Hi, I need you to design a three-arm delta picking robot to hang over packing belts. The customer rents out packing cells by the season, so each robot gets bolted up, run hard, knocked by crews who have never seen it, hosed down and sent to the next site. We'd build 200 a year.

It has to cover a work space 1,400 mm across, over at least 120 mm of height. The whole stroke should be 400 mm or more and may narrow lower down. It carries 15 kg at about 1 g and picks of 1 kg at 5 g, keeps them level without turning them, and returns to a spot within 0.2 mm. Keep it under 70 kg. Everything must swing inside a 1.8 m circle and stay under a cell roof 300 mm above the mounting face. That face is a round plate, 600 mm across, with three M16 bolts equally spaced on a 493 mm circle. Grippers bolt on with six M4 on a 26 mm circle. A later version gets a turning axis in the middle of the base, so leave a seat for its 89 mm flange and four M5 on a 61 mm circle. Cells reach 40 °C, and we need IP65.

The customer's cabinet gives 560 V DC, 24 V, EtherCAT and two safety enable channels. When power goes the arms must stay up, but we must be able to free a trapped person with the drive power off. A crash should cost minutes, not bent arms, and a motor must be changeable in the cell. We're a general metalworking shop: we don't cut gears or wind motors, and whatever we weld can move by 2 mm.

---

**What the rim of the work space asks**

The hard places are at the rim. With the platform under one shoulder's elbow, almost the whole load hangs on one arm, with nearly its full length as the lever. The payload, the platform (0.4 kg) and half the rods make about 16.5 kg. At the far side the opposite arm must reach inward and down, and to the side the rods tilt most.

Light picks set the speed. A 700 mm move at 5 g peaks at √(49 × 0.7) = 5.9 m/s.

**Arm and rod lengths**

I put the shoulders on a radius of 300 mm, with 424 mm from shoulder to elbow balls and 1,041 mm rods.

- **Arm.** At 424 mm the load asks 16.5 × 9.81 × 0.42 = 68 N m, about 77 with the arm's own weight. The fast move asks 5.9 / 0.42 = 14 rad/s, or 800 deg/s. A 500 mm arm would need 81 N m before its own weight. A 350 mm arm would need about 970 deg/s.
- **Rods.** At the rim they tilt sideways by asin(700 / 1,041) = 42°, inside the joints' 45°. Rods of 900 mm would tilt 51°.

The full width then takes the arms from 41° up to 94.5° down, within a travel of 45° up and 95° down.

**One geared motor at each shoulder**

A bought servo kit gives 2.2 N m continuously and runs at up to 6,000 rpm. Torque asks for a ratio of at least 77 / 2.2 = 35, and 900 deg/s (150 rpm) allows at most 40. Direct drive and a single 7:1 stage are far too weak, so I buy a two-stage planetary gearbox of 38.5:1. The drive then gives 80 N m continuously at the shoulder and 230 at its peak, where the gearbox sets the limit. The gearbox's two output bearings carry the arm without outboard support. The rods' side pull tilts them, which has to be checked against the gearbox's rating.

The stator is shrunk into an extruded 6063 housing, and the rotor is bonded to a 42CrMo4 shaft. A spring-applied 3 N m brake holds 3 × 38.5 = 115 N m at the shoulder, 1.5 times the 77 needed.

**A frame machined after welding**

An 8 mm plate of 304 stainless carries three upright brackets with gussets and bent ribs. All are laser-cut, and their tabs locate them in slots. A cast frame would need a pattern almost 800 mm across, and the shop can cut and weld this one itself.

Welding may move a seat by 2 mm, while a gearbox needs a 90 mm H7 bore. So each turned seat ring carries 2.5 mm of stock in its bore and on its face. The three ceiling bosses are faced first, and the rings are then bored from them.

The plate is notched beside each arm. At full rise a tube crosses the mounting plane about 350 mm from the centre, 50 mm outside the customer's plate.

**An upper arm with its weld at the highest load**

The arm is a 50 × 4 mm tube of 304. An aluminium tube would be lighter, but welding takes away much of its temper just where bending is greatest. At 230 N m the hub seam, 35 mm from the axis, sees 211 N m, or 211,000 / 6,160 = 34 MPa nominal. The tube is bevelled there for full penetration and backed by a 20 mm spigot.

Hub and elbow cap are investment cast, since both blend a round tube into another shape. Their mating faces are milled, and the stud seats are cut after welding.

Five M6 bolts clamp the hub. At about 15 kN each they hold 5 × 15,000 × 0.15 × 0.025 = 281 N m by friction, against 230. Scatter in preload and friction can use up that margin, so the slip torque has to be tested, and a friction shim added if it falls short. A dowel clocks the arm. It is pressed into the hub on the bench and only slips into the gearbox, so no press force crosses the bearings.

**Rods that come off in a crash**

Closed rod ends don't tilt 42°, and in a crash they would pass the blow on. Instead, open sockets sit on 16 mm stainless balls, and two springs at each end pull a pair of rods together. Each spring is stretched by 14 mm at 3.83 N/mm, so the pair gives 107 N. The acetal seat runs past the ball's equator, so force along the rod can't push the ball out, while a harder side blow frees it.

Rods are 20 × 0.5 mm tube. I estimate 1,050 N along a rod at peak torque. It buckles at π² × 193,000 × 1,457 / 1,041² = 2.6 kN. A 16 mm tube of the same wall would manage only 1.3 kN.

Sockets, liners, pins and studs are turned. At 2,400 liners a year turning is practical, and it holds the seat's 0.12 mm of play. The platform is milled from 6061, dished and pierced to save moving mass.

**Electronics on the motors, one cable each**

Amplifiers in a separate box would need a motor cable and an encoder cable to every shoulder. I put each amplifier in a sealed housing on its motor, so one hybrid cable brings DC, 24 V, EtherCAT, both enables and a brake-release pair. No cable runs along an arm.

The price is heat. I estimate 90 °C at the motor housing and about 100 °C at the boards in a 40 °C cell, so everything inside is rated for 105 °C or more. Metal that hot burns at a touch, so a touch guard of open wire stands about 10 mm off each motor and its drive, as a closed one could use up the 5 °C left at the boards. Its 3 mm wires are welded into laser-cut hoops, three M4 screws hold it to the motor's flange, and a gap at the rear lets the cable's plug in. A finger can still reach in between the wires or at the front hoop, so each guard also needs a hot-surface sign, which isn't in the model yet. The temperatures under it have to be tested. The base is milled and bears metal to metal on the motor. The lid is investment cast, and foam gaskets are die-cut.

Losing either enable channel removes torque and closes the brake. A hold-to-run button for each axis, at the guard door, feeds 24 V to the release pair, with the drive power off. A power cut takes the cabinet's 24 V too, so the buttons come with their own 24 V battery and charger. Three brakes draw 3 × 0.46 = 1.4 A, or 0.7 Ah in half an hour, so a battery of 2 Ah has room to age. The platform must be propped first, because the arm then sinks. A rescuer may skip that, so a relay must short the unpowered motor's windings to slow the fall. Its room in the hot drive and the speed of that fall are still to be checked.

**Assembly and service**

Motor, drive and gearbox are built on the bench, slid into the ring from behind and held by 16 M5 bolts, so a unit can be changed in the cell. Its touch guard slides on from behind once the nuts are tight. Then come the upper arms, the rods with the platform, the yokes, and last the springs. Each arm's zero is calibrated, as the dowel's play leaves it about 0.1° either way.

**Check against the brief**

- **Work space:** met. It is 1,400 mm across over 160 mm of height (120 asked), with a stroke of 468 mm (400 asked) that narrows to about 900 mm across at the bottom.
- **15 kg at 1 g:** met on peak torque, about 154 of 230 N m. Holding at the rim uses 77 of the 80 N m rating, so a cycle that stays there may overheat. The effective torque over the hardest cycle has to be worked out. Duty is to be tested.
- **1 kg at 5 g:** met on peak torque, about 120 N m, and on speed, 800 of 900 deg/s. Duty is to be tested.
- **Level, without turning:** met by the three rod pairs, once their rods are equally long (see the welds below).
- **0.2 mm repeatability:** to be tested. Backlash of 3 arcmin would be 0.37 mm at the elbow if the load changes sides, and there is no encoder on the output. That would miss the target, so I buy the gearbox with 1 arcmin at most, 0.12 mm at the elbow, though it costs more. At the rim the rods of two slack arms meet at a narrow angle and can shift the gripper 1.3 times that, 0.16 mm either way, so it has to be measured there.
- **Mass:** met by estimate, 62 of 70 kg.
- **Swing:** met, about 1,600 of 1,800 mm across with the platform at the rim, if gripper and load stay within 200 mm of its middle.
- **Roof:** met. The elbows rise 244 mm above the mounting face, of 300.
- **Mounting, gripper and centre seat:** met, with three M16 on 493 mm, six M4 on 26 mm, and an 89 mm recess with four M5 on 61 mm.
- **IP65 and 40 °C:** to be tested.
- **Supply:** to be tested. Socket, inverter and motor are rated for 560 V DC, but the boards' circuits still have to be proven.
- **Arms held without power:** met, 115 against 77 N m.
- **Release with drive power off:** missed. The buttons work from their battery, but an arm released without a prop falls unslowed until the relay's room in the drive and the speed of the fall are worked out. Neither the relay nor the shoulder stops asked for below are in the model, and both hold up its release.
- **Crash:** to be tested. A blow that levers on a stud can still bend its neck. The force that levers the rod off must be worked out, and the neck thickened if it bends first.
- **Motor change in the cell:** met, once the touch guard is off and the upper arm is unbolted from the gearbox. The arm's zero must then be calibrated again.
- **Shop and welds:** met but for the rods. Gears and windings are bought, and 2.5 mm of stock covers the 2 mm by which welding moves the frame's seats. The rods' sockets are bored before welding, and only a jig sets their distance. A rod 2 mm out would tilt or turn the platform, so the sockets need stock in their bores, to be finished after welding.
- **200 a year, run hard:** not shown. Shop hours and the life of liners, springs and gearbox are still to be worked out.

Three weak spots remain. The hub weld needs a fatigue test, once the sideways bending from tilted rods is added to its 34 MPa. Travel is limited only in software, and hard stops are missed. A fault there could swing an arm into a person, so each shoulder needs a rubber-buffered stop just past both ends of its travel. A rigid one could break the gearbox, as the rotor's momentum would go through its gears. At 900 deg/s the rotor brings about 20 J, and a buffer that rises evenly to the gearbox's 230 N m takes that up over 2 × 20 / 230 = 0.17 rad, or 10°. The room for this past each end, and buffers that also stop the arm and a motor still driving, have to be worked out. With all arms raised, a spring would touch an arm tube at 22° between tube and rods, so the controller keeps 24°. Shoulder stops wouldn't catch a fault there, so the damage from such a touch needs working out before release.

design.py (build123d, millimetres) builds the pieces and their assembly, and ends with product, the parts list, where each made piece names the folder of its shop programs. Its other words: bodies: what moves as one, the first standing still; joins: how the copies of a body hold; joints: a tree, each at 0 in the pose drawn; loops: pins that close a linkage; couples: gears, screws, belts and cables; springs: their two ends; cables: drawn only; order: each copy with the way it comes from, and how far; show: about six seconds of the product at work; stands: false if it is held, hung or bolted down; mounted: what a wall, door or bench holds; carries: the load of its use; yearly: how many are made in a year; spec: the ratings, loads, sizes and flows of such a product; drives: what moves each axis; tools: tool points with their payload. Part 1 of 3:

FILE: design.py
"""Three-arm delta picking robot, 1400 mm work space, 15 kg, with a drive on each motor."""
from math import acos, asin, atan2, cos, degrees, hypot, radians, sin, sqrt, tan

from build123d import *


# ---- Axes and links. In a leg, u runs outward and v along the shoulder axis toward the motor.
LEG_ANGLES = (90, 210, 330)
SHOULDER_R = 300
ARM_REACH, ARM_DROP, ARM_TILT = 423, 29, 4.1  # ball line along and below the tube; tube below level
ARM_UP, ARM_DOWN = 45, 95  # travel of the ball line from level
FOLD_LEAST, FOLD_MOST = 24, 175  # between arm tube and rods: the controller's limits for all axes together; a spring would touch the tube at 22
BALL_SPAN, ROD_LENGTH, PLATFORM_R = 112, 1041, 50
ROD_OFFSET = 3  # tube axis outside the ball centres
RATED_TORQUE, PEAK_TORQUE, SHOULDER_SPEED = 80, 230, 900  # N m and degrees a second
MOTOR_CLOCK = 142  # the drive faces up and inward

# ---- Base weldment
PLATE_T, PLATE_TOP = 8, 82  # top face above the shoulders
NOTCH_U, LOBE_U, LOBE_V, LOBE_CORNER_V = 274, 380, 34, 101
NOTCH_RADIUS, TIP_RADIUS, LOBE_RADIUS = 4, 4, 35
CENTRE_D, RECESS_D, RECESS_DEPTH, CENTRE_PCD, CENTRE_CLOCK = 50, 89, 3, 61, 20
CABLE_HOLE_D, CABLE_HOLE_AT = 10, (132, 121)
CLIP_HOLE_AT = (111, -111)  # M6, for a cable clip
TAB_L, TAB_H, TAB_PLAY, RELIEF_D = 16, 6, 0.2, 2
BOSS_AT, BOSS_D, BOSS_H, BOSS_THREAD = (242, 47), 36, 13, 16
BOSS_SPIGOT_D, BOSS_SPIGOT_H = 24, 7
BRACKET_V, BRACKET_BELOW, BRACKET_TABS_U = 41, 77, (187, 358)
BRACKET_OUTER_RADIUS, BRACKET_INNER_RADIUS, BRACKET_LEAN = 80, 108, 18
GUSSET_U, GUSSET_TAB_V, GUSSET_TAB_Z = 218, 105, 7
GUSSET_BELOW, GUSSET_FOOT, GUSSET_L, GUSSET_TIP = 40, 32, 128, 32
RIB_CORNER, RIB_ANGLE, RIB_TAB, RIB_H, RIB_RADIUS = (234, 1), 30, 26, 37, 12
RIB_L, RIB_SLOPE = 170, 25
RING_D, RING_COLLAR_D, RING_PROUD, RING_BACK = 120, 123, 2.5, 59.5
RING_STOCK, RING_MOUTH = 2.5, 1  # cut after welding, which moves a seat by 2 at most; lead-in

# ---- Gearbox: sizes along v
GEAR_PILOT_D, GEAR_FLANGE_D, GEAR_FLANGE_T, GEAR_PCD, GEAR_BOLTS, GEAR_BODY_D = 90, 118, 7, 109, 16, 95
OUTPUT_V, OUTPUT_D, OUTPUT_PCD, OUTPUT_PILOT_D, OUTPUT_HOLES = 29, 63, 50, 31.5, 8  # ISO 9409-1-50-7-M6
OUTPUT_PIN_DEPTH = 9  # the flange's pin hole, H7
CASE_V, CASE_END, COVER_END, ADAPTER_V = 39, 100, 114, 127
SEAL_LAND_D, SEAL_D, SEAL_W = 70, 85, 7
MAIN_BEARING, MAIN_BEARINGS_V = (65, 85, 10), (47, 59)
MODULE, RING_TEETH, SUN_TEETH, PLANETS = 0.7, 108, (18, 24), (3, 4)  # first and second stage
PLANET_V, PLANET_W, PLANET_PIN_D, CARRIER_V, CARRIER_T = (90, 70), (9, 14), 12, 85, 4.5
INPUT_BEARING, INPUT_BEARING_V, INPUT_SEAL_V = (25, 42, 9), 104, 116
CLAMP_D, CLAMP_V, CLAMP_W, CLAMP_SCREW_R, CLAMP_SEAT = 38, 130, 16, 11.5, 5
COVER_PCD, COVER_SCREWS, COVER_SCREW_SINK, COVER_SEAM_V = 85, 8, 1, 107

# ---- Motor: x points to the drive, z along v
FRAME, FLANGE_V, FLANGE_T, FLANGE_RADIUS, MOTOR_END = 70, 156, 8, 5, 402
MOTOR_PILOT_D, MOTOR_PILOT_H, MOTOR_PCD, SHAFT_END_D, SHAFT_END_L = 60, 2.5, 75, 14, 30  # 70 mm servo flange
BARREL_RADIUS, CORNER_D, FLUTE_RADIUS, RELIEF_L, RELIEF_ROUND_D = 110, 77, 5, 42, 73
TIE_SCREWS_AT, TIE_SCREW_SINK = (29, 17), 3.5
STATOR_D, STATOR_BORE, STATOR_V, STATOR_L, END_TURNS = 58, 33, 200, 85, 12
STATOR_SHRINK = 0.09  # H7/u6, shrunk in at 150 C; the housing grows 0.05 more than the stator at 100 C
ROTOR_D, ROTOR_BORE, SHAFT_COLLAR_D = 32, 18, 22
SHIELD_D, SHIELD_V, SHIELD_T, SHIELD_BORE, EXTRUDED_BORE, WINDING_BORE = 55, 340, 12, 16, 53, 56
SHIELD_SCREW_HOLE, SHIELD_SCREW_SEAT, SHIELD_SCREW_SINK, SHIELD_THREAD = 4.3, 8, 4.3, 8  # a radial M4 under the drive clocks the shield and takes the brake's torque
SNAP_RING, SNAP_GROOVE_W = (51.7, 56.3, 1.5), 1.6  # SB 55 behind the shield
PRELOAD_SPRING, PRELOAD_H, PRELOAD_WAVES = (23, 27.6, 0.3), 1.4, 3  # wave washer for a 6001 at its working height; 3.4 high when free
REAR_BEARING_SINK = 0.5  # in the shield: room for the outer ring to float toward the brake
FRONT_BEARING, FRONT_BEARING_V, REAR_BEARING = (15, 35, 11), 164, (12, 28, 8)  # 6202 and 6001
SHAFT_SEAL, FLANGE_SPIGOT_H = (15, 26, 7), 16  # the seal's spring faces the gearbox, and its lip runs on a hardened track
BORE_CLIP_D, BORE_CLIP_W, SHAFT_CLIP_D, SHAFT_CLIP_W = 37, 1.6, 14.3, 1.1  # grooves to DIN 472 and DIN 471
BRAKE_D, BRAKE_V, BRAKE_BORE, BRAKE_HUB_L, SHIELD_PCD, BRAKE_CLOCK = 52, 311, 14, 16, 43, 60
BRAKE_CLIP_D = 13.4  # groove to DIN 471 behind the brake's hub
KEY_W, KEY_L, KEY_DEPTH = 5, 12, 3  # DIN 6885 A
ENCODER_D, ENCODER_BORE, ENCODER_L, ENCODER_COLLAR, ENCODER_NECK_D, ENCODER_NECK_L = 36, 8, 27, 7, 26, 10
ENCODER_GAP, TETHER_T, TETHER_Z = 2, 0.2, 1  # the encoder rides on the shaft; the housing's growth of 0.2 bends its tether with under 1 N
TETHER_RING, TETHER_LEAF_W, TETHER_ARM_L, TETHER_ARM_W, TETHER_EYE_D = (20, 30), 8, 12, 1.2, 6.5
RIVETS_AT, RIVET_D, RIVET_HEAD = (14.7, 2), 1.2, (2, 0.5)  # tether to encoder
SHAFT_FLAT, SHAFT_FLAT_L = 0.5, 6
END_COVER_D, END_COVER_T, COVER_SCREWS_AT = STATOR_D, 8, (-18, 13)
O_RING_CORD, O_RING_GROOVE_D, O_RING_GROOVE_W, O_RING_Z, FLANGE_O_RING_Z = 1.5, 55.6, 2, 3.5, 12  # squeezed 20%
SCREW_SEAL = (4.1, 7, 1)  # under the cover's screws
THERMISTOR, LEAD_R = (4, 3), 21  # laced to the end turns in its double sleeve
PHASE_LEADS_Y, THERMISTOR_Y, BRAKE_LEAD_Y, SLEEVE_D = (-7, -4.5, -2), 5.2, 8.4, 1.2  # the phases rise on one side of the slot, the sleeved leads on the other
LEAD_SLOT, LEAD_HOLES_V = (22, 12), (304, 388)

# ---- Drive on the motor: x runs along v from its front end, z up from the motor
DRIVE_V, DRIVE_L, DRIVE_RADIUS, TRAY_H, GASKET_T = 252, 189, 4, 12, 1
GASKET_FREE, GASKET_PLAY, GASKET_WEB, BASE_GASKET_W = 1.5, 0.2, 3.2, 57  # foam, squeezed by a third
SOLE_X, SOLE_W, LID_STOP_D = (6, 145), 44, 5.5  # the metal that the screws clamp through
TRAY_WALL, TRAY_FLOOR, SHELF_T, TRAY_CORNER = 3.5, 2, 3, 3.5  # the floor lies 3.9 under the clipped leads of the DC bus
OVERHANG_X, OVERHANG_Z, CHEEK_Z, CHEEK_W = 151, 7, 3, 9
LID_SCREWS_AT, LID_BOSS_D = ((10, 20), (120, 27), (184, 30)), 10
TRAY_SCREWS_AT, LID_THREAD = ((34, 17), (141, 17)), 7.5
EARTH_AT, EARTH_TURN, EARTH_THREAD = (141, 26.5), -20, 6.6
LUG_W, LUG_T, LUG_L, LUG_BARREL, LOCK_WASHER = 8, 1.6, 14, (2.6, 4.2, 7), (4.1, 7.6, 0.9)
LID_H, LID_TOP_W, LID_WALL, LID_NOSE_H, LID_NOSE_L, LID_SEAT, LID_EDGE = 18, 61, 3, 10, 52, 6, 2
LID_NOTCH, LID_POCKET_D = 10, 7
FIELD_X, FIELD_Y, FIELD_H, FIELD_CORNERS, FIELD_SCALLOP_D = (58, 177), 27, 0.7, ((8, 7), (16, 8)), 13  # the raised field round the flutes
BROW_W, BROW_H, BROW_SINK = 42, 1.5, 0.2  # the raised middle of the nose
FLUTE_PITCH, FLUTE_W, FLUTE_DEPTH, FLUTES_X, FLUTE_BREAK = 8, 3, 0.7, (87, 172), (120, 136)
WINDOW_X, WINDOW_L, WINDOW_W, WINDOW_T, WINDOW_SINK, WINDOW_SCREW_AT = 66, 25, 38, 2, 0.5, (-3, 5)
LAMPS_AT, LENS_D, LENS_H = ((-5, -13), (-5, -8), (-1, 13), (-6, 13)), 3.3, 1  # from the middle of the window
PIPE_D, PIPE_L, PIPE_HOLE, WINDOW_BOSS_D, WINDOW_BOSS_H = 2.8, 9, 3, 7, 1
BOARD_T, BOARD_W, BOARD_END, POWER_X, CONTROL_X, POWER_Z, STANDOFF_H = 1.6, 58, 130, 16, 56, 7, 12
BOARD_POSTS_AT, LEDGE_Y, BOARD_NOTCH = ((66, 24.5), (107, 24.5)), 21, 6
NOSE_POST_X, NOSE_POST_D, BOARD_WINDOW_X, BOARD_WINDOW = 32, 8, 53.5, (10, 24)
MODULE_AT, MODULE_SIZE, MODULE_T, THERMAL_PAD_T = (98, -1), (23, 36), 3.1, 1.25
MODULE_SEAT_W, MODULE_SEAT_Z = 20, 3  # a rib across the floor
TERMINAL_PITCH, TERMINAL_Z, TERMINAL_DEPTH, MOTOR_PLUG_AT, BUS_PLUG_AT = 7.5, 4.5, 10, (61, -7.5), (138, -11.75)  # where the leads enter
PLUG_PITCH, PLUG_Z, THERMISTOR_PLUG_Y, BRAKE_PLUG_Y, NET_PLUG_Y, ENCODER_PLUG_Y, SUPPLY_PLUG_Y = 1.25, 2.2, 0.7, 8.5, -9.3, 3.2, 14
STACK_AT, STACK_PITCH, STACK_POLES, STACK_PIN = (87, 25.3), 2, 10, 0.5  # two rows between the boards
STACK_SOCKET_H, STACK_INSERTION, STACK_SPACER = 4.5, 3.5, 1.5
SOCKET_X, SOCKET_L, SOCKET_W, SOCKET_H, SOCKET_SCREWS_Y, SOCKET_OPENING = 167, 24, 48, 20, 19, (14, 26)
SOCKET_GROOVE, SOCKET_SEAL, SOCKET_SEAL_INSET = (2.3, 1), (1.5, 1.25), 1.95  # width and height
SOCKET_FLOOR, INSERT_SIZE, CONTACT_GRID, CONTACT_HOLE, CONTACT_DEPTH = 9, (14, 30, 10), (4, 4.8, 3, 6), 2, 5  # touch-proof
LID_PAD_AT, LID_PAD_SIZE = (77.8, -20.3), (15, 10, 6.5)  # leads the control board's heat into the lid; squeezed by a tenth

# ---- Touch guard round motor and drive: x and y as for the motor, z from the motor flange's face
GUARD_X, GUARD_SIZE, GUARD_RADIUS, GUARD_BAND, GUARD_T, GUARD_WIRE = 18, (136, 100), 20, 6, 3, 3
GUARD_HOOPS_Z, GUARD_CUT = (25, 70, 242, 294), (40, 12)  # the front hoop is cut open under the base plate
GUARD_FEET, GUARD_FOOT_W, GUARD_FOOT_Z, GUARD_TAB = (90, 180, 270), 12, -3, (11, 16)
GUARD_WIRES = ((-42, 42), (-20, 47), (4, 47), (28, 47), (-42, -42), (-20, -47), (4, -47), (28, -47), (52, -47), (78, -42), (83, -20), (83, 0))
GUARD_TOP_WIRES, GUARD_PLUG_WIRES = ((83, 20), (78, 42), (52, 47)), ((-47, -20), (-47, 0), (-47, 20))  # behind the base plate; in front of the cable's plug

# ---- Upper arm
# At the hub the tube is bevelled for a full-penetration butt weld, backed by the spigot, purged with argon and dressed flush. The solid spigot spreads the plate's load round the seam.
# The seam at the elbow, which is little loaded, is a square butt.
TUBE_D, TUBE_WALL, SPIGOT_L, SPIGOT_PLAY = 50, 4, 3, 0.3
HUB_T, HUB_BLOCK_X, HUB_BLOCK_END, HUB_END_X, HUB_PILOT_H, HUB_FILLET, HUB_BLEND, STUB_FILLET = 13, 25, 30, 35, 4, 6, 8, 2
HUB_SPIGOT_L, WELD_BEVEL = 20, 3.5
DOWEL_D, DOWEL_L, DOWEL_SHANK_L, DOWEL_PROUD, DOWEL_PLAY = 6, 16, 9, 6, 0.05  # its shank is pressed into the hub, H7/p6; its head slips into the gearbox's flange
PURGE_THREAD, PURGE_PLUG_L = 6, 8  # vents the arm and takes the argon lance while it is welded
BAR, BAR_L, BAR_CHAMFER, CAP_FILLET, CAP_EDGE = 13, 82, 3, 10, 2
CAP_POCKET_D, CAP_WALL = 36, 3

# ---- Ball joints, forearms, springs
BALL_D, NECK_D, COLLAR_D, COLLAR_H, COLLAR_FLATS, CONE_H, STUD_FILLET = 16, 7.5, 12, 3.5, 10, 2.5, 1.2
STUD_THREAD, STUD_L, STUD_RUNOUT = 6, 12, 2
SOCKET_D, SOCKET_T, SOCKET_NECK_D, NECK_RADIUS, SOCKET_BLEND, SHANK_Z, SHANK_END = 26, 10, 13, 2, 6, 21, 38
ROD_D, ROD_WALL, SHANK_BORE, SHANK_BORE_Z = 20, 0.5, 16, 26
LINER_D, LINER_BACK_D, LINER_STEP, LINER_HOLE, BALL_PLAY = 19, 15, 5.5, 7, 0.12  # the play is as turned: the socket closes the seat by a third of it
# The seat reaches past the ball's equator, so no force along a rod pushes the ball out, at any skew and without friction. 15 kg at 1 g asks 460 N of a rod at the rim,
# the drives' peak torque 1050; a stud's neck yields at 1200. A rod jumps off at a blow from the side of more than its springs' 108 N, or when a stud's neck levers it off.
LINER_LIP, LINER_MOUTH, SOCKET_MOUTH = 1.2, 0.4, 0.8  # the liner's face in front of the ball's centre; chamfers
LINER_BARB, LINER_GROOVE_D, LINER_GROOVE_DEPTH, LINER_GROOVE_W = 0.3, 19.7, 4.2, 1.2
PIVOT_Z, PIN_D = 32, 4
PIN_HOLE, PIN_END_D, PIN_END_L = 4.1, 3.5, 4  # the ends are knurled
BUSH_D, BUSH_BORE, BUSH_W, BUSH_GROOVE_D, BUSH_GROOVE_W, SPRING_SIDE = 9, 3.4, 6, 6.5, 1.8, 12.5
SPRING_D, SPRING_WIRE, SPRING_L, SPRING_FREE, SPRING_COILS = 9, 1.4, 54, 40, 20  # both lengths between the middles of the hooks' wire: 14 at 3.83 N/mm gives 54 N each
YOKE_WIRE, YOKE_HOOK_RADIUS, YOKE_TAIL = 1.5, 2.3, 4
YOKE_LIP, YOKE_NIP, YOKE_FLARE, YOKE_TIP = 10, 3, 35, 3.5  # the lip closes in by 3 degrees, then turns out by 35

# ---- Platform
PLATFORM_WAIST, PLATFORM_LUG_V, PLATFORM_FILLET = 5.5, 21, 22
DISH_D, DISH_DEPTH, SPOKE_W, KIDNEY_R, KIDNEY_W = 75, 11.5, 8, 21, 8
TOOL_BOSS_D, TOOL_BOSS_H, TOOL_BORE, TOOL_PCD, TOOL_HOLES = 62, 4, 15, 26, 6  # underside
HOSE_HOLE_D, HOSE_HOLES_AT = 4.5, (38, 33)

LEAD_IN, SLIP, PRESS = 0.5, 0.04, 0.02  # chamfer; play and interference on a diameter
PITCH = {3: 0.5, 4: 0.7, 5: 0.8, 6: 1, 10: 1.5, 16: 2}
CLEARANCE = {3: 3.4, 4: 4.5, 5: 5.5, 6: 6.6}

# ---- Worked out from the above
UP = (Align.CENTER, Align.CENTER, Align.MIN)
DOWN = (Align.CENTER, Align.CENTER, Align.MAX)
PLATE_UNDER = PLATE_TOP - PLATE_T
RING_V = BRACKET_V - RING_PROUD
HOUSING_V = FLANGE_V + FLANGE_T
SHAFT_V = FLANGE_V - SHAFT_END_L
JOURNALS = (FRONT_BEARING[0] + PRESS / 2, REAR_BEARING[0] + PRESS / 2, SHAFT_END_D - 0.01)  # m5 under the bearings, h7 in the clamp hub
SHAFT_TAIL = SHIELD_V + SHIELD_T + ENCODER_GAP + ENCODER_L + ENCODER_COLLAR + 2
SET_SCREW_V = SHAFT_TAIL - 2 - ENCODER_COLLAR / 2
MOTOR_BOLT = MOTOR_PCD / 2 / sqrt(2)
TUBE_SPIGOT_D = TUBE_D - 2 * TUBE_WALL - SPIGOT_PLAY
STUD_H = (BALL_SPAN - BAR_L) / 2
TUBE_L = ARM_REACH - BAR / 2 - HUB_END_X
ELBOW_U = SHOULDER_R + ARM_REACH * cos(radians(ARM_TILT)) - ARM_DROP * sin(radians(ARM_TILT))
ARM_ANGLE = ARM_TILT + degrees(atan2(ARM_DROP, ARM_REACH))
ROD_LEAN = degrees(asin((ELBOW_U - PLATFORM_R) / ROD_LENGTH))
FOLD = 90 - ROD_LEAN + ARM_TILT
PLATFORM_Z = SOCKET_D / 2
SHOULDER_Z = PLATFORM_Z + ROD_LENGTH * cos(radians(ROD_LEAN)) + ARM_REACH * sin(radians(ARM_TILT)) + ARM_DROP * cos(radians(ARM_TILT))
PLANET_TEETH = [(RING_TEETH - sun) / 2 for sun in SUN_TEETH]
PLANET_R = [MODULE * (RING_TEETH + sun) / 4 for sun in SUN_TEETH]
STAGE_RATIO = [1 + RING_TEETH / sun for sun in SUN_TEETH]
RATIO = STAGE_RATIO[0] * STAGE_RATIO[1]
YOKE_RADIUS = (BUSH_GROOVE_D + YOKE_WIRE) / 2 + 0.03
YOKE_L = (BALL_SPAN - SPRING_L + SPRING_WIRE) / 2 - (YOKE_HOOK_RADIUS - YOKE_WIRE / 2)  # to the centre of its hook, on whose inside the spring's wire bears
CONTROL_Z = POWER_Z + BOARD_T + STANDOFF_H
LID_Z = TRAY_H + GASKET_T
SHELF_Z = OVERHANG_Z + SHELF_T
GASKET_SINK = (GASKET_FREE - GASKET_T) / 2
WINDING_END = STATOR_V + STATOR_L + END_TURNS
LEAD_HOLES_X = [v - DRIVE_V for v in LEAD_HOLES_V]
SHIELD_SCREW_V = SHIELD_V + SHIELD_T / 2
REAR_BEARING_V = SHIELD_V + REAR_BEARING_SINK
BRAKE_CLIP_V = BRAKE_V + BRAKE_HUB_L
WINDOW_Z = LID_Z + LID_H - WINDOW_SINK
LAMPS_XY = [(WINDOW_X + x, y) for x, y in LAMPS_AT]


def pairs(*places):
    """Each place and its mirror image across the x axis."""
    return [(x, side * y) for x, y in places for side in (1, -1)]


def corners(x, y):
    return pairs((x, y), (-x, y))


def polar(r, angle):
    return r * cos(radians(angle)), r * sin(radians(angle))


def outline(*points):
    """A closed outline through (x, y); a third number rounds that corner, or chamfers it if negative."""
    with BuildSketch() as shape:
        with BuildLine():
            Polyline(*[p[:2] for p in points], close=True)
        make_face()
        for x, y, edge in (p for p in points if len(p) == 3):
            corner = shape.vertices().sort_by_distance((x, y, 0))[0]
            fillet(corner, edge) if edge > 0 else chamfer(corner, -edge)
    return shape.sketch


def half_section(*points):
    """The half section of a round piece through (diameter, z), corners as for outline."""
    return Plane.XZ * outline(*[(d / 2, *rest) for d, *rest in points])


def ring_section(bore, outside, width, inner=0.0, outer=0.0):
    """The half section of a plain ring, with chamfers at its bore or its outside."""
    a, b = ((-c,) if c else () for c in (inner, outer))
    return half_section((bore, 0, *a), (outside, 0, *b), (outside, width, *b), (bore, width, *a))


def blind_hole(d, depth):
    Cylinder(d / 2, depth, align=DOWN, mode=Mode.SUBTRACT)


def tapped_hole(d, depth):
    """A blind thread, with its core drilled two pitches deeper."""
    blind_hole(d, depth)
    blind_hole(d - PITCH[d], depth + 2 * PITCH[d])


def stud_hole():
    """The M6 seat of a ball stud, opened up for the thread's run-out."""
    tapped_hole(STUD_THREAD, STUD_L + 2)
    blind_hole(CLEARANCE[STUD_THREAD], STUD_RUNOUT + 0.5)


# ================================================================ base weldment
def tab_slot():
    """A slot for a tab, with a relief in each corner."""
    length, width = TAB_L + 2 * TAB_PLAY, PLATE_T + 2 * TAB_PLAY
    with BuildSketch() as slot:
        Rectangle(length, width)
        with GridLocations(length - RELIEF_D / 2, width - RELIEF_D / 2, 2, 2):
            Circle(RELIEF_D / 2)
    return slot.sketch


def in_legs(u, v):
    """That place in each of the three legs."""
    return [polar(hypot(u, v), leg + degrees(atan2(v, u))) for leg in LEG_ANGLES]


def plate_blank():
    edge_v = NOTCH_U * sin(radians(120)) + LOBE_V * cos(radians(120))
    lobe = [(NOTCH_U, LOBE_V, NOTCH_RADIUS), (LOBE_U, LOBE_V, TIP_RADIUS), (LOBE_U, LOBE_CORNER_V, LOBE_RADIUS),
            (LOBE_U + LOBE_CORNER_V - edge_v, edge_v, LOBE_RADIUS)]
    along = polar(RIB_TAB, RIB_ANGLE)
    slots = [*[((u, BRACKET_V + PLATE_T / 2), 0) for u in BRACKET_TABS_U], ((GUSSET_U, GUSSET_TAB_V), 90),
             ((RIB_CORNER[0] - along[0], RIB_CORNER[1] - along[1]), RIB_ANGLE)]
    with BuildSketch() as blank:
        add(outline(*[(*in_legs(u, v)[k], radius) for k in range(3) for u, v, radius in lobe]))
        Circle(CENTRE_D / 2, mode=Mode.SUBTRACT)
        with Locations(*in_legs(*CABLE_HOLE_AT)):
            Circle(CABLE_HOLE_D / 2, mode=Mode.SUBTRACT)
        with Locations(*in_legs(*BOSS_AT)):
            Circle(BOSS_SPIGOT_D / 2 + TAB_PLAY, mode=Mode.SUBTRACT)
        with Locations(*[Rot(0, 0, leg) * Pos(*at) * Rot(0, 0, turn) for leg in LEG_ANGLES for at, turn in slots]):
            add(tab_slot(), mode=Mode.SUBTRACT)
    return blank.sketch


def make_base_plate():
    with BuildPart() as plate:
        extrude(plate_blank(), PLATE_T, dir=(0, 0, 1))
        with Locations((0, 0, PLATE_T)):
            blind_hole(RECESS_D, RECESS_DEPTH)
        with PolarLocations(CENTRE_PCD / 2, 4, CENTRE_CLOCK):  # M5, for the fourth axis of other versions
            Hole(5 / 2)
        with Locations(*in_legs(*CLIP_HOLE_AT)):
            Hole(6 / 2)
    return plate.part


def boss_section(stock=0.0):
    """stock lies on the top, which is faced after welding."""
    return half_section((BOSS_THREAD, -BOSS_SPIGOT_H), (BOSS_SPIGOT_D, -BOSS_SPIGOT_H, -LEAD_IN), (BOSS_SPIGOT_D, 0), (BOSS_D, 0),
                        (BOSS_D, BOSS_H + stock, -2 - stock), (BOSS_THREAD, BOSS_H + stock))


def make_boss():
    with BuildPart() as boss:
        revolve(boss_section(), Axis.Z)
    return boss.part


def bracket_blank():
    """About the shoulder axis: x outward, y up."""
    outer = LOBE_U - SHOULDER_R
    with BuildSketch() as blank:
        with BuildLine():
            side = Line((outer, PLATE_UNDER), (outer, BRACKET_OUTER_RADIUS - BRACKET_BELOW))
            nose = JernArc(side @ 1, side % 1, BRACKET_OUTER_RADIUS, -90)
            heel = JernArc(nose @ 1, nose % 1, BRACKET_INNER_RADIUS, BRACKET_LEAN - 90)
            back = PolarLine(heel @ 1, PLATE_UNDER - (heel @ 1).Y, 90 + BRACKET_LEAN, length_mode=LengthMode.VERTICAL)
            Line(back @ 1, side @ 0)
        make_face()
        with Locations(*[(u - SHOULDER_R, PLATE_UNDER) for u in BRACKET_TABS_U]):
            Rectangle(TAB_L, 2 * TAB_H)
        Circle(RING_D / 2 + TAB_PLAY, mode=Mode.SUBTRACT)
        with Locations(Pos(GUSSET_U - SHOULDER_R, GUSSET_TAB_Z) * Rot(0, 0, 90)):
            add(tab_slot(), mode=Mode.SUBTRACT)
    return blank.sketch


def make_bracket():
    with BuildPart() as bracket:
        extrude(bracket_blank(), PLATE_T, dir=(0, 0, 1))
    return bracket.part


def gusset_blank():
    """x from the bracket's back, y up from the shoulder axis."""
    with BuildSketch() as blank:
        add(outline((0, -GUSSET_BELOW), (GUSSET_FOOT, -GUSSET_BELOW, 6), (GUSSET_L, PLATE_UNDER - GUSSET_TIP, 6), (GUSSET_L, PLATE_UNDER), (0, PLATE_UNDER, -8)))
        with Locations((GUSSET_TAB_V - BRACKET_V - PLATE_T, PLATE_UNDER)):
            Rectangle(TAB_L, 2 * TAB_H)
        with Locations((0, GUSSET_TAB_Z)):
            Rectangle(2 * TAB_H, TAB_L)
    return blank.sketch


def make_gusset():
    with BuildPart() as gusset:
        extrude(gusset_blank(), PLATE_T, dir=(0, 0, 1))
    return gusset.part


def make_rib():
    """The long leg runs along -x from the corner of the middle line; the top edge is at z = 0."""
    bend = 90 - RIB_ANGLE
    with BuildPart() as rib:
        with BuildSketch():
            with BuildLine():
                FilletPolyline((-RIB_L, 0), (0, 0), polar(BRACKET_V - RIB_CORNER[1], bend), radius=RIB_RADIUS + PLATE_T / 2)
            trace(line_width=PLATE_T)
        extrude(amount=RIB_H, dir=(0, 0, -1))
        with Locations((-RIB_TAB, 0)):
            Box(TAB_L, PLATE_T, TAB_H, align=UP)
        chamfer(rib.edges().filter_by(Axis.Y).group_by(Axis.X)[0].sort_by(Axis.Z)[0], RIB_SLOPE)
    return rib.part


def seat_ring_section(stock=0.0):
    """stock lies in the bore and on the gearbox's face, which are cut after welding, with the lead-in between them."""
    shoulder, back, bore = RING_PROUD + PLATE_T, RING_BACK - RING_V + stock, GEAR_PILOT_D - 2 * stock
    return half_section((bore, 0, -LEAD_IN - stock), (RING_D, 0, -0.8), (RING_D, shoulder), (RING_COLLAR_D, shoulder), (RING_COLLAR_D, back, -0.8 - stock), (bore, back, -RING_MOUTH))


def make_seat_ring():
    with BuildPart() as ring:
        revolve(seat_ring_section(), Axis.Z)
        with PolarLocations(GEAR_PCD / 2, GEAR_BOLTS):
            Hole(CLEARANCE[5] / 2)
    return ring.part


def make_gearbox_case():
    flange_end, seat_end = RING_BACK + GEAR_FLANGE_T, MAIN_BEARINGS_V[1] + MAIN_BEARING[2]
    pilot, ring = GEAR_PILOT_D - SLIP / 2, MODULE * RING_TEETH
    with BuildPart() as case:
        revolve(half_section((SEAL_D, CASE_V), (pilot, CASE_V, -LEAD_IN), (pilot, RING_BACK), (GEAR_FLANGE_D, RING_BACK, -LEAD_IN), (GEAR_FLANGE_D, flange_end, -LEAD_IN),
                             (GEAR_BODY_D, flange_end), (GEAR_BODY_D, CASE_END), (ring, CASE_END), (ring, seat_end), (SEAL_D, seat_end)), Axis.Z)
        with PolarLocations(GEAR_PCD / 2, GEAR_BOLTS):
            Hole(CLEARANCE[5] / 2)
        with Locations((0, 0, CASE_END)), PolarLocations(COVER_PCD / 2, COVER_SCREWS, 180 / COVER_SCREWS):
            blind_hole(4, 9)
    return case.part


def make_gearbox_output():
    """Output flange and planet carrier of the second stage."""
    land, seat, web = OUTPUT_V + 8, MAIN_BEARINGS_V[0], PLANET_V[1] - 0.5
    with BuildPart() as output:
        revolve(half_section((0, OUTPUT_V + 6), (OUTPUT_PILOT_D, OUTPUT_V + 6), (OUTPUT_PILOT_D, OUTPUT_V, -LEAD_IN), (OUTPUT_D, OUTPUT_V, -LEAD_IN), (OUTPUT_D, land),
                             (SEAL_LAND_D, land, -LEAD_IN), (SEAL_LAND_D, seat), (MAIN_BEARING[0], seat), (MAIN_BEARING[0], web), (24, web), (24, seat), (0, seat)), Axis.Z)
        with Locations((0, 0, web)), PolarLocations(PLANET_R[1], PLANETS[1]):
            Cylinder(PLANET_PIN_D / 2, PLANET_W[1] + 1, align=UP)
        with Locations(Plane.XY.offset(OUTPUT_V).reverse()):
            with Locations(*output_holes()):
                blind_hole(6, 12)
            with Locations((OUTPUT_PCD / 2, 0)):
                blind_hole(DOWEL_D, OUTPUT_PIN_DEPTH)
    return output.part


def planet(stage):
    with BuildPart() as wheel:
        revolve(ring_section(PLANET_PIN_D + 0.06, MODULE * PLANET_TEETH[stage] - 0.2, PLANET_W[stage], outer=LEAD_IN), Axis.Z)
    return wheel.part


def make_first_planet():
    return planet(0)


def make_second_planet():
    return planet(1)


def make_gearbox_carrier():
    """Planet carrier of the first stage, with the sun of the second."""
    sun, web = MODULE * SUN_TEETH[1], CARRIER_V + CARRIER_T
    with BuildPart() as carrier:
        revolve(half_section((0, PLANET_V[1]), (sun, PLANET_V[1], -LEAD_IN), (sun, CARRIER_V), (62, CARRIER_V), (62, web), (0, web)), Axis.Z)
        with Locations((0, 0, web)), PolarLocations(PLANET_R[0], PLANETS[0]):
            Cylinder(PLANET_PIN_D / 2, PLANET_W[0] + 1, align=UP)
    return carrier.part


def make_gearbox_input():
    """First sun and the slit hub that clamps the motor shaft."""
    sun, seat, end, middle = MODULE * SUN_TEETH[0], INPUT_BEARING[0], CLAMP_V + CLAMP_W, CLAMP_V + CLAMP_W / 2
    with BuildPart() as hub:
        revolve(half_section((0, PLANET_V[0]), (sun, PLANET_V[0], -LEAD_IN), (sun, CASE_END + 2), (seat, CASE_END + 2), (seat, CLAMP_V), (CLAMP_D, CLAMP_V), (CLAMP_D, end, -LEAD_IN),
                             (SHAFT_END_D, end, -LEAD_IN), (SHAFT_END_D, SHAFT_V - 2), (0, SHAFT_V - 2)), Axis.Z)
        with Locations((0, CLAMP_D / 2, SHAFT_V)):
            Box(1.5, CLAMP_D, end - SHAFT_V, align=UP, mode=Mode.SUBTRACT)
        with Locations(Location((CLAMP_SEAT, CLAMP_SCREW_R, middle), (0, 90, 0))):
            Cylinder(4.6, CLAMP_D, align=UP, mode=Mode.SUBTRACT)
            blind_hole(CLEARANCE[5], CLAMP_SEAT)
            blind_hole(5, CLAMP_D)
    return hub.part


def make_gearbox_cover():
    bearing_end, seat, rim = INPUT_BEARING_V + INPUT_BEARING[2], INPUT_BEARING[1], GEAR_BODY_D + 1
    seam = (rim, COVER_SEAM_V - LEAD_IN), (rim - 2 * LEAD_IN, COVER_SEAM_V), (rim, COVER_SEAM_V + LEAD_IN)
    with BuildPart() as cover:
        revolve(half_section((seat, CASE_END + 1), (72, CASE_END + 1), (72, CASE_END), (rim, CASE_END, -LEAD_IN), *seam, (rim, COVER_END, -1), (74, COVER_END),
                             (68, ADAPTER_V), (seat - 2, ADAPTER_V), (seat - 2, bearing_end), (seat, bearing_end)), Axis.Z)
        with Locations((0, 0, COVER_END - COVER_SCREW_SINK)), PolarLocations(COVER_PCD / 2, COVER_SCREWS, 180 / COVER_SCREWS):
            Cylinder(3.8, COVER_SCREW_SINK + 1, align=UP, mode=Mode.SUBTRACT)
            Hole(CLEARANCE[4] / 2)
    return cover.part


def make_motor_adapter():
    with BuildPart() as adapter:
        with BuildSketch(Plane.XY.offset(ADAPTER_V)):
            RectangleRounded(FRAME, FRAME, FLANGE_RADIUS)
            Circle(CLAMP_D / 2 + 5, mode=Mode.SUBTRACT)
        extrude(amount=FLANGE_V - ADAPTER_V)
        with Locations((0, 0, FLANGE_V)):
            blind_hole(MOTOR_PILOT_D, MOTOR_PILOT_H + 1.5)
            with Locations(*corners(MOTOR_BOLT, MOTOR_BOLT)):
                blind_hole(5, 15)
        with Locations(Location((FRAME / 2, CLAMP_SCREW_R, CLAMP_V + CLAMP_W / 2), (0, 90, 0))):  # way to the clamp screw
            blind_hole(10, FRAME / 2 - CLAMP_SEAT)
            blind_hole(14.5, 2)
    return adapter.part


def bearing_ring(size, outer):
    """One ring of a rolling bearing (bore, outside, width); the balls count with the outer ring."""
    bore, outside, width = size
    split = bore + 0.32 * (outside - bore)
    with BuildPart() as ring:
        revolve(ring_section(split + 0.1, outside, width, outer=0.4) if outer else ring_section(bore, split, width, inner=0.4), Axis.Z)
    return ring.part


def lip_seal(bore, outside, width):
    """A radial shaft seal, closed toward -z."""
    wall = (outside - bore) / 4
    lip = bore - 0.45 * wall
    with BuildPart() as seal:
        revolve(half_section((bore + wall, 0), (outside, 0, -0.4), (outside, width, -0.4), (outside - wall, width), (outside - wall, 1.5), (bore + 1.6 * wall, 1.5),
                             (bore + 1.6 * wall, width - 1), (bore + wall / 2, width - 1), (lip, width - 2), (lip, width - 2.5)), Axis.Z)
    return seal.part


def make_main_bearing_outer():
    return bearing_ring(MAIN_BEARING, True)


def make_main_bearing_inner():
    return bearing_ring(MAIN_BEARING, False)


def make_input_bearing_outer():
    return bearing_ring(INPUT_BEARING, True)


def make_input_bearing_inner():
    return bearing_ring(INPUT_BEARING, False)


def make_output_seal():
    return lip_seal(SEAL_LAND_D, SEAL_D, SEAL_W)


def make_input_seal():
    return lip_seal(INPUT_BEARING[0], INPUT_BEARING[1] - 2, SEAL_W)


def make_access_plug():
    """DIN 908, M10 x 1."""
    with BuildPart() as plug:
        revolve(half_section((0, -8), (10, -8, -0.6), (10, 0), (14, 0), (14, 3, -0.4), (0, 3)), Axis.Z)
        with BuildSketch(Plane.XY.offset(3)):
            RegularPolygon(2.5, 6, major_radius=False)
        extrude(amount=-5, mode=Mode.SUBTRACT)
    return plug.part


# ================================================================ motor
def motor_flange_section(rim):
    """z = 0 is the face on the gearbox; rim is the diameter of the plate."""
    seat, end = FRONT_BEARING_V - FLANGE_V, FLANGE_T + FLANGE_SPIGOT_H
    clip, pilot, spigot = seat + FRONT_BEARING[2], MOTOR_PILOT_D - SLIP, STATOR_D - 2 * SLIP
    near, far = FLANGE_O_RING_Z - O_RING_GROOVE_W / 2, FLANGE_O_RING_Z + O_RING_GROOVE_W / 2
    return half_section((SHAFT_SEAL[1], -MOTOR_PILOT_H, -LEAD_IN), (pilot, -MOTOR_PILOT_H, -LEAD_IN), (pilot, 0), (rim, 0), (rim, FLANGE_T), (spigot, FLANGE_T),
                        (spigot, near), (O_RING_GROOVE_D, near), (O_RING_GROOVE_D, far), (spigot, far), (spigot, end, -1),
                        (FRONT_BEARING[1], end, -LEAD_IN), (FRONT_BEARING[1], clip + BORE_CLIP_W), (BORE_CLIP_D, clip + BORE_CLIP_W), (BORE_CLIP_D, clip), (FRONT_BEARING[1], clip),
                        (FRONT_BEARING[1], seat), (SHAFT_SEAL[1], seat))


def make_motor_flange():
    with BuildPart() as flange:
        revolve(motor_flange_section(FRAME * 1.5), Axis.Z)
        with BuildSketch():
            RectangleRounded(FRAME, FRAME, FLANGE_RADIUS)
        extrude(amount=FRAME, both=True, mode=Mode.INTERSECT)
        with Locations(*corners(MOTOR_BOLT, MOTOR_BOLT)):
            Hole(CLEARANCE[5] / 2)
        with Locations(Plane.XY.reverse()), Locations(*corners(*TIE_SCREWS_AT)):
            CounterBoreHole(CLEARANCE[3] / 2, 3, TIE_SCREW_SINK)
        with Locations(*[Rot(0, 0, turn) * Location((FRAME / 2, 0, FLANGE_T / 2), (0, 90, 0)) for turn in (0, *GUARD_FEET)]):  # earth screw and touch guard
            tapped_hole(4, 9)
    return flange.part


def housing_profile():
    """The extrusion: barrel sides, a flat for the drive, and a flute in each lower corner for the flange screws."""
    half = FRAME / 2
    with BuildSketch() as profile:
        Circle(CORNER_D / 2)
        Rectangle(half, FRAME, align=(Align.MIN, Align.CENTER))
        Rectangle(FRAME, 2 * FRAME, mode=Mode.INTERSECT)
        for side in (90, 180, 270):
            with Locations(polar(half - BARREL_RADIUS, side)):
                Circle(BARREL_RADIUS, mode=Mode.INTERSECT)
        with Locations(*pairs((-MOTOR_BOLT, MOTOR_BOLT))):
            Circle(FLUTE_RADIUS, mode=Mode.SUBTRACT)
        fillet([v for v in profile.vertices() if abs(hypot(v.X + MOTOR_BOLT, abs(v.Y) - MOTOR_BOLT) - FLUTE_RADIUS) < 0.01], 0.8)
        Circle(EXTRUDED_BORE / 2, mode=Mode.SUBTRACT)
    return profile.sketch


def housing_bore_section():
    """What the lathe takes out. The stator goes in from the front (z = 0); rotor, brake and shield go in and come out at the rear."""
    stator, winding, seat, ring, end = (v - HOUSING_V for v in (STATOR_V + STATOR_L, WINDING_END + 2, SHIELD_V - 0.1, SHIELD_V + SHIELD_T + SNAP_RING[2], MOTOR_END))
    groove, raw = ring - SNAP_GROOVE_W, EXTRUDED_BORE - 1
    return half_section((0, 0), (STATOR_D + 2 * LEAD_IN, 0), (STATOR_D, LEAD_IN), (STATOR_D, stator), (WINDING_BORE, stator), (WINDING_BORE, winding), (raw, winding), (raw, seat),
                        (SHIELD_D, seat), (SHIELD_D, groove), (SNAP_RING[1], groove), (SNAP_RING[1], ring), (SHIELD_D, ring), (SHIELD_D, end - END_COVER_T),
                        (END_COVER_D, end - END_COVER_T), (END_COVER_D, end - 1), (END_COVER_D + 1, end), (0, end))


def make_motor_housing():
    top = Plane.YZ.offset(FRAME / 2)
    with BuildPart() as housing:
        extrude(housing_profile(), MOTOR_END - HOUSING_V, dir=(0, 0, 1))
        revolve(housing_bore_section(), Axis.Z, mode=Mode.SUBTRACT)
        with BuildSketch():  # in front the upper corners are cut back to a round, with a flute for each flange screw
            Rectangle(FRAME, FRAME + 2, align=(Align.MIN, Align.CENTER))
            Circle(RELIEF_ROUND_D / 2, mode=Mode.SUBTRACT)
            with Locations(*pairs((MOTOR_BOLT, MOTOR_BOLT))):
                Circle(FLUTE_RADIUS)
        extrude(amount=RELIEF_L, mode=Mode.SUBTRACT)
        with Locations(Plane.XY.reverse()), Locations(*corners(*TIE_SCREWS_AT)):
            tapped_hole(3, 9)
        with Locations(top):
            with Locations(*[(y, x + DRIVE_V - HOUSING_V) for x, y in pairs(*TRAY_SCREWS_AT)]):
                tapped_hole(4, 8)
            with Locations((0, SHIELD_SCREW_V - HOUSING_V)):
                CounterBoreHole(SHIELD_SCREW_HOLE / 2, SHIELD_SCREW_SEAT / 2, SHIELD_SCREW_SINK, FRAME / 4)
        with BuildSketch(top):  # ways for the leads
            with Locations(*[(0, v - HOUSING_V) for v in LEAD_HOLES_V]):
                SlotOverall(*LEAD_SLOT)
        extrude(amount=-FRAME / 4, mode=Mode.SUBTRACT)
    return housing.part


def shaft_section(stock=0.0):
    """z = 0 is the drive end; stock lies on the journals, which are ground."""
    front, rear, end = (d + 2 * stock for d in JOURNALS)
    rotor, brake, tail = ROTOR_BORE - SLIP, BRAKE_BORE - SLIP / 2, ENCODER_BORE - SLIP / 2
    clip, seat, collar, encoder = FRONT_BEARING_V - SHAFT_CLIP_W, FRONT_BEARING_V + FRONT_BEARING[2], STATOR_V + STATOR_L, REAR_BEARING_V + REAR_BEARING[2] + 2
    points = [(0, SHAFT_V), (end, SHAFT_V, -0.8), (end, FLANGE_V - 4), (front, FLANGE_V - 2), (front, clip), (SHAFT_CLIP_D, clip), (SHAFT_CLIP_D, FRONT_BEARING_V),
              (front, FRONT_BEARING_V), (front, seat), (rotor, seat, -0.3), (rotor, collar), (SHAFT_COLLAR_D, collar), (SHAFT_COLLAR_D, collar + 8, -LEAD_IN),
              (ROTOR_BORE, collar + 8), (ROTOR_BORE, BRAKE_V), (brake, BRAKE_V), (brake, BRAKE_CLIP_V), (BRAKE_CLIP_D, BRAKE_CLIP_V), (BRAKE_CLIP_D, BRAKE_CLIP_V + SHAFT_CLIP_W),
              (brake, BRAKE_CLIP_V + SHAFT_CLIP_W), (brake, REAR_BEARING_V, -0.3), (rear, REAR_BEARING_V), (rear, encoder, -LEAD_IN), (tail, encoder),
              (tail, SHAFT_TAIL, -LEAD_IN), (0, SHAFT_TAIL)]
    return half_section(*[(d, v - SHAFT_V, *edge) for d, v, *edge in points])


def make_motor_shaft():
    with BuildPart() as shaft:
        revolve(shaft_section(), Axis.Z)
        with BuildSketch(Plane.YZ.offset(BRAKE_BORE / 2 - KEY_DEPTH)):
            with Locations((0, BRAKE_V + BRAKE_HUB_L / 2 - SHAFT_V)):
                SlotOverall(KEY_L, KEY_W - PRESS, rotation=90)  # P9
        extrude(amount=KEY_W, mode=Mode.SUBTRACT)
        with Locations((ENCODER_BORE - SHAFT_FLAT, 0, SET_SCREW_V - SHAFT_V)):
            Box(ENCODER_BORE, ENCODER_BORE, SHAFT_FLAT_L, mode=Mode.SUBTRACT)
    return shaft.part


def make_stator():
    inner, outer, stack = STATOR_BORE + 3, STATOR_D - 4, STATOR_D + STATOR_SHRINK
    with BuildPart() as stator:
        revolve(half_section((STATOR_BORE, 0), (inner, 0), (inner, -END_TURNS, 3), (outer, -END_TURNS, 3), (outer, 0), (stack, 0), (stack, STATOR_L, -0.3),
                             (outer, STATOR_L), (outer, STATOR_L + END_TURNS, 3), (inner, STATOR_L + END_TURNS, 3), (inner, STATOR_L), (STATOR_BORE, STATOR_L)), Axis.Z)
    return stator.part


def make_thermistor():
    with BuildPart() as sensor:
        Box(THERMISTOR[0], THERMISTOR[0], THERMISTOR[1], align=UP)
    return sensor.part


def make_rotor():
    with BuildPart() as rotor:
        revolve(ring_section(ROTOR_BORE, ROTOR_D, STATOR_L, inner=LEAD_IN), Axis.Z)
    return rotor.part


def make_brake():
    """End plate, room for the friction disc, armature and magnet."""
    length = SHIELD_V - BRAKE_V
    with BuildPart() as brake:
        revolve(half_section((26, 0), (BRAKE_D, 0, -LEAD_IN), (BRAKE_D, length, -LEAD_IN), (REAR_BEARING[1] + 1, length), (REAR_BEARING[1] + 1, length - 0.3), (26, length - 0.3),
                             (26, 7.2), (45, 7.2), (45, 3), (26, 3)), Axis.Z)
        with Locations((0, 0, length)), PolarLocations(SHIELD_PCD / 2, 3, BRAKE_CLOCK):
            blind_hole(3, 6)
    return brake.part

def make_brake_disc():
    with BuildPart() as disc:
        revolve(half_section((BRAKE_BORE, 0, -LEAD_IN), (24, 0), (24, 3.1), (44, 3.1), (44, 7.1), (24, 7.1), (24, BRAKE_HUB_L), (BRAKE_BORE, BRAKE_HUB_L)), Axis.Z)
        Box(BRAKE_BORE / 2 + 2.3, KEY_W + 0.03, BRAKE_HUB_L, align=(Align.MIN, Align.CENTER, Align.MIN), mode=Mode.SUBTRACT)
    return disc.part


def make_key():
    with BuildPart() as key:
        with BuildSketch():
            SlotOverall(KEY_L, KEY_W)
        extrude(amount=KEY_W)
    return key.part


def shield_section():
    seat = REAR_BEARING_SINK + REAR_BEARING[2] + PRELOAD_H
    return half_section((REAR_BEARING[1], 0, -LEAD_IN), (SHIELD_D - SLIP, 0, -LEAD_IN), (SHIELD_D - SLIP, SHIELD_T, -0.4), (SHIELD_BORE, SHIELD_T), (SHIELD_BORE, seat), (REAR_BEARING[1], seat))


def make_rear_shield():
    with BuildPart() as shield:
        revolve(shield_section(), Axis.Z)
        with PolarLocations(SHIELD_PCD / 2, 3, BRAKE_CLOCK):  # brake
            Hole(CLEARANCE[3] / 2)
        with PolarLocations(SHIELD_PCD / 2, 2, 90):  # encoder, M3
            Hole(3 / 2)
        with Locations(*pairs(COVER_SCREWS_AT)):  # end cover, M4
            Hole(4 / 2)
        with Locations(Location((SHIELD_D / 2, 0, SHIELD_T / 2), (0, 90, 0))):
            tapped_hole(4, SHIELD_THREAD)
    return shield.part


def make_encoder():
    """z = 0 is the shield, which the body does not touch."""
    shoulder, end = ENCODER_GAP + ENCODER_NECK_L, ENCODER_GAP + ENCODER_L
    with BuildPart() as encoder:
        revolve(half_section((14.1, ENCODER_GAP), (ENCODER_NECK_D, ENCODER_GAP, -LEAD_IN), (ENCODER_NECK_D, shoulder), (ENCODER_D, shoulder), (ENCODER_D, end, -LEAD_IN), (14.1, end)), Axis.Z)
        with Locations((0, 0, shoulder - TETHER_T)), Locations(*corners(*RIVETS_AT)):
            Cylinder(RIVET_D / 2, TETHER_T, align=UP)
            Cylinder(RIVET_HEAD[0] / 2, RIVET_HEAD[1], align=DOWN)
    return encoder.part


def make_encoder_tether():
    """The encoder's stator coupling, stiff only against turning. Two upright leaves, riveted to the body's shoulder, give along x;
    two arms, whose eyelets are screwed to the shield, give along y and z."""
    (bore, outside), shoulder, eyes = TETHER_RING, ENCODER_GAP + ENCODER_NECK_L, ring_of(2, SHIELD_PCD / 2, 90)
    leaf = outside / 2 + 1
    with BuildPart() as tether:
        with BuildSketch(Plane.XY.offset(TETHER_Z)):
            Circle(outside / 2)
            Rectangle(2 * leaf, TETHER_LEAF_W)
            with Locations((-TETHER_ARM_L, 0)):
                Rectangle(2 * TETHER_ARM_W, SHIELD_PCD + TETHER_ARM_W, align=(Align.MIN, Align.CENTER))
            with Locations(*eyes):
                Rectangle(TETHER_ARM_L, TETHER_ARM_W, align=(Align.MAX, Align.CENTER))
            Circle(bore / 2, mode=Mode.SUBTRACT)
        extrude(amount=TETHER_T)
        with PolarLocations(leaf, 2):
            with Locations((0, 0, TETHER_Z)):
                Box(TETHER_T, TETHER_LEAF_W, shoulder - TETHER_Z, align=(Align.MAX, Align.CENTER, Align.MIN))
            with Locations((0, 0, shoulder)):
                Box(leaf - ENCODER_NECK_D / 2 - LEAD_IN, TETHER_LEAF_W, TETHER_T, align=(Align.MAX, Align.CENTER, Align.MAX))
        with Locations(*eyes):
            Cylinder(TETHER_EYE_D / 2, TETHER_Z + TETHER_T, align=UP)
            Hole(CLEARANCE[3] / 2)
        with Locations((0, 0, shoulder)), Locations(*corners(*RIVETS_AT)):
            blind_hole(RIVET_D, TETHER_T)
    return tether.part


def make_encoder_hub():
    collar = ENCODER_GAP + ENCODER_L + 0.2
    with BuildPart() as hub:
        revolve(half_section((ENCODER_BORE, ENCODER_GAP, -LEAD_IN), (14, ENCODER_GAP), (14, collar), (17, collar), (17, collar + ENCODER_COLLAR), (ENCODER_BORE, collar + ENCODER_COLLAR)), Axis.Z)
        with Locations(Location((9, 0, SET_SCREW_V - SHIELD_V - SHIELD_T), (0, 90, 0))):
            blind_hole(3, 9)
    return hub.part


def end_cover_section():
    """z = 0 is the inner face."""
    d, near, far = END_COVER_D - 2 * SLIP, O_RING_Z - O_RING_GROOVE_W / 2, O_RING_Z + O_RING_GROOVE_W / 2
    return half_section((0, 0), (d, 0, -0.3), (d, near), (O_RING_GROOVE_D, near), (O_RING_GROOVE_D, far), (d, far), (d, END_COVER_T, -0.3), (0, END_COVER_T))


def make_end_cover():
    with BuildPart() as cover:
        revolve(end_cover_section(), Axis.Z)
        with Locations(*pairs(COVER_SCREWS_AT)):
            Hole(CLEARANCE[4] / 2)
    return cover.part


def make_o_ring():
    """As fitted: stretched over its groove, and squeezed alike by groove and bore."""
    with BuildPart() as ring:
        Torus((O_RING_GROOVE_D + STATOR_D) / 4, O_RING_CORD / 2)
    return ring.part


def make_front_bearing_outer():
    return bearing_ring(FRONT_BEARING, True)


def make_front_bearing_inner():
    return bearing_ring(FRONT_BEARING, False)


def make_rear_bearing_outer():
    return bearing_ring(REAR_BEARING, True)


def make_rear_bearing_inner():
    return bearing_ring(REAR_BEARING, False)


def make_shaft_seal():
    return lip_seal(*SHAFT_SEAL)


def plain_ring(bore, outside, thickness, gap=0.0):
    with BuildPart() as ring:
        revolve(ring_section(bore, outside, thickness), Axis.Z, 360 - gap)
    return ring.part


def make_snap_ring():
    return plain_ring(*SNAP_RING, gap=20)


def make_screw_seal():
    return plain_ring(*SCREW_SEAL)


def make_bore_circlip():
    return plain_ring(30.5, BORE_CLIP_D, 1.5, gap=25)


def make_shaft_circlip():
    return plain_ring(SHAFT_CLIP_D, 19, 1, gap=20)


def make_brake_circlip():
    return plain_ring(BRAKE_CLIP_D, 17.6, 1, gap=20)


def make_preload_spring():
    """A wave washer: its lower crests bear on the outer ring, its upper ones on the shield."""
    bore, outside, t = PRELOAD_SPRING
    wave = (PRELOAD_H - t) / 2
    rims = [Edge.make_spline([(*polar(d / 2, angle), wave + wave * cos(radians(PRELOAD_WAVES * angle))) for angle in range(0, 360, 10)], periodic=True) for d in (bore, outside)]
    with BuildPart() as spring:
        extrude(Face.make_surface_from_curves(*rims), t, dir=(0, 0, 1))
    return spring.part


# ================================================================ drive
def drive_plan(inset=0.0, radius=DRIVE_RADIUS):
    with BuildSketch() as plan:
        with Locations((DRIVE_L / 2, 0)):
            RectangleRounded(DRIVE_L - 2 * inset, FRAME - 2 * inset, radius)
    return plan.sketch


def mirrored(*half):
    """The outline through those corners and their mirror images across the x axis."""
    return outline(*[(x, -y, radius) for x, y, radius in half], *half[::-1])


def room_side():
    """Half of the room inside the walls, with a lug for each lid screw."""
    (x1, y1), (x2, y2), (x3, y3) = LID_SCREWS_AT
    lug, side, end, r = LID_BOSS_D / 2, FRAME / 2 - TRAY_WALL, DRIVE_L - TRAY_WALL, TRAY_CORNER
    return [(TRAY_WALL, y1 - lug, r), (x1 + lug, y1 - lug, lug - 1), (x1 + lug, side, r), (x2 - lug, side, r), (x2 - lug, y2 - lug, lug - 1), (x2 + lug, y2 - lug, lug - 1),
            (x2 + lug, side, r), (x3 - lug - 2, side, r), (x3 - lug - 2, y3 - lug - 2, lug - 1), (end, y3 - lug - 2, r)]


def drive_room():
    return mirrored(*room_side())


def tray_room():
    """The deep part of the room, in front of the overhang."""
    return mirrored(*room_side()[:5], (OVERHANG_X - SHELF_T, LID_SCREWS_AT[1][1] - LID_BOSS_D / 2, TRAY_CORNER))


def tray_floor(wells=False):
    """The room under the power board, which rests on four ledges and a post; the wells lie before and behind the inverter's seat."""
    (x1, _), (x2, _) = BOARD_POSTS_AT
    end, side, lug, r = OVERHANG_X - SHELF_T, FRAME / 2 - TRAY_WALL, LID_BOSS_D / 2, TRAY_CORNER
    front = [*room_side()[:3], (x1 - lug, side, r), (x1 - lug, LEDGE_Y, lug - 1), (x1 + lug, LEDGE_Y, lug - 1), (x1 + lug, side, r)]
    with BuildSketch() as floor:
        if wells:
            add(mirrored(*front, (MODULE_AT[0] - MODULE_SEAT_W / 2, side, r)))
            add(mirrored((MODULE_AT[0] + MODULE_SEAT_W / 2, LEDGE_Y, r), (end, LEDGE_Y, r)))
        else:
            add(mirrored(*front, (x2 - lug, side, r), (x2 - lug, LEDGE_Y, lug - 1), (end, LEDGE_Y, r)))
        with Locations((NOSE_POST_X, 0)):
            Circle(NOSE_POST_D / 2, mode=Mode.SUBTRACT)
    return floor.sketch


def board_posts():
    return [(NOSE_POST_X, 0), *pairs(*BOARD_POSTS_AT)]


def sole(play=0.0):
    """The face that lies on the motor, inside the gasket: it carries heat and earth."""
    with BuildSketch() as face:
        with Locations((sum(SOLE_X) / 2, 0)):
            RectangleRounded(SOLE_X[1] - SOLE_X[0] + 2 * play, SOLE_W + 2 * play, DRIVE_RADIUS + play)
    return face.sketch


def lid_stops(play=0.0):
    """A pad round each lid screw, as high as the squeezed gasket."""
    (x, y), r = LID_SCREWS_AT[2], LID_STOP_D / 2 + play
    with BuildSketch() as stops:
        with Locations(*pairs(*LID_SCREWS_AT[:2])):
            Circle(r)
        with Locations(*pairs((DRIVE_L, FRAME / 2))):
            RectangleRounded(2 * (DRIVE_L - x + r), FRAME - 2 * (y - r), r)
        add(drive_plan(), mode=Mode.INTERSECT)
    return stops.sketch


def socket_recess():
    with BuildSketch() as recess:
        with Locations((OVERHANG_X, 0)):
            RectangleRounded(DRIVE_L - OVERHANG_X + 20, FRAME - 2 * CHEEK_W, TRAY_CORNER, align=(Align.MIN, Align.CENTER))
    return recess.sketch
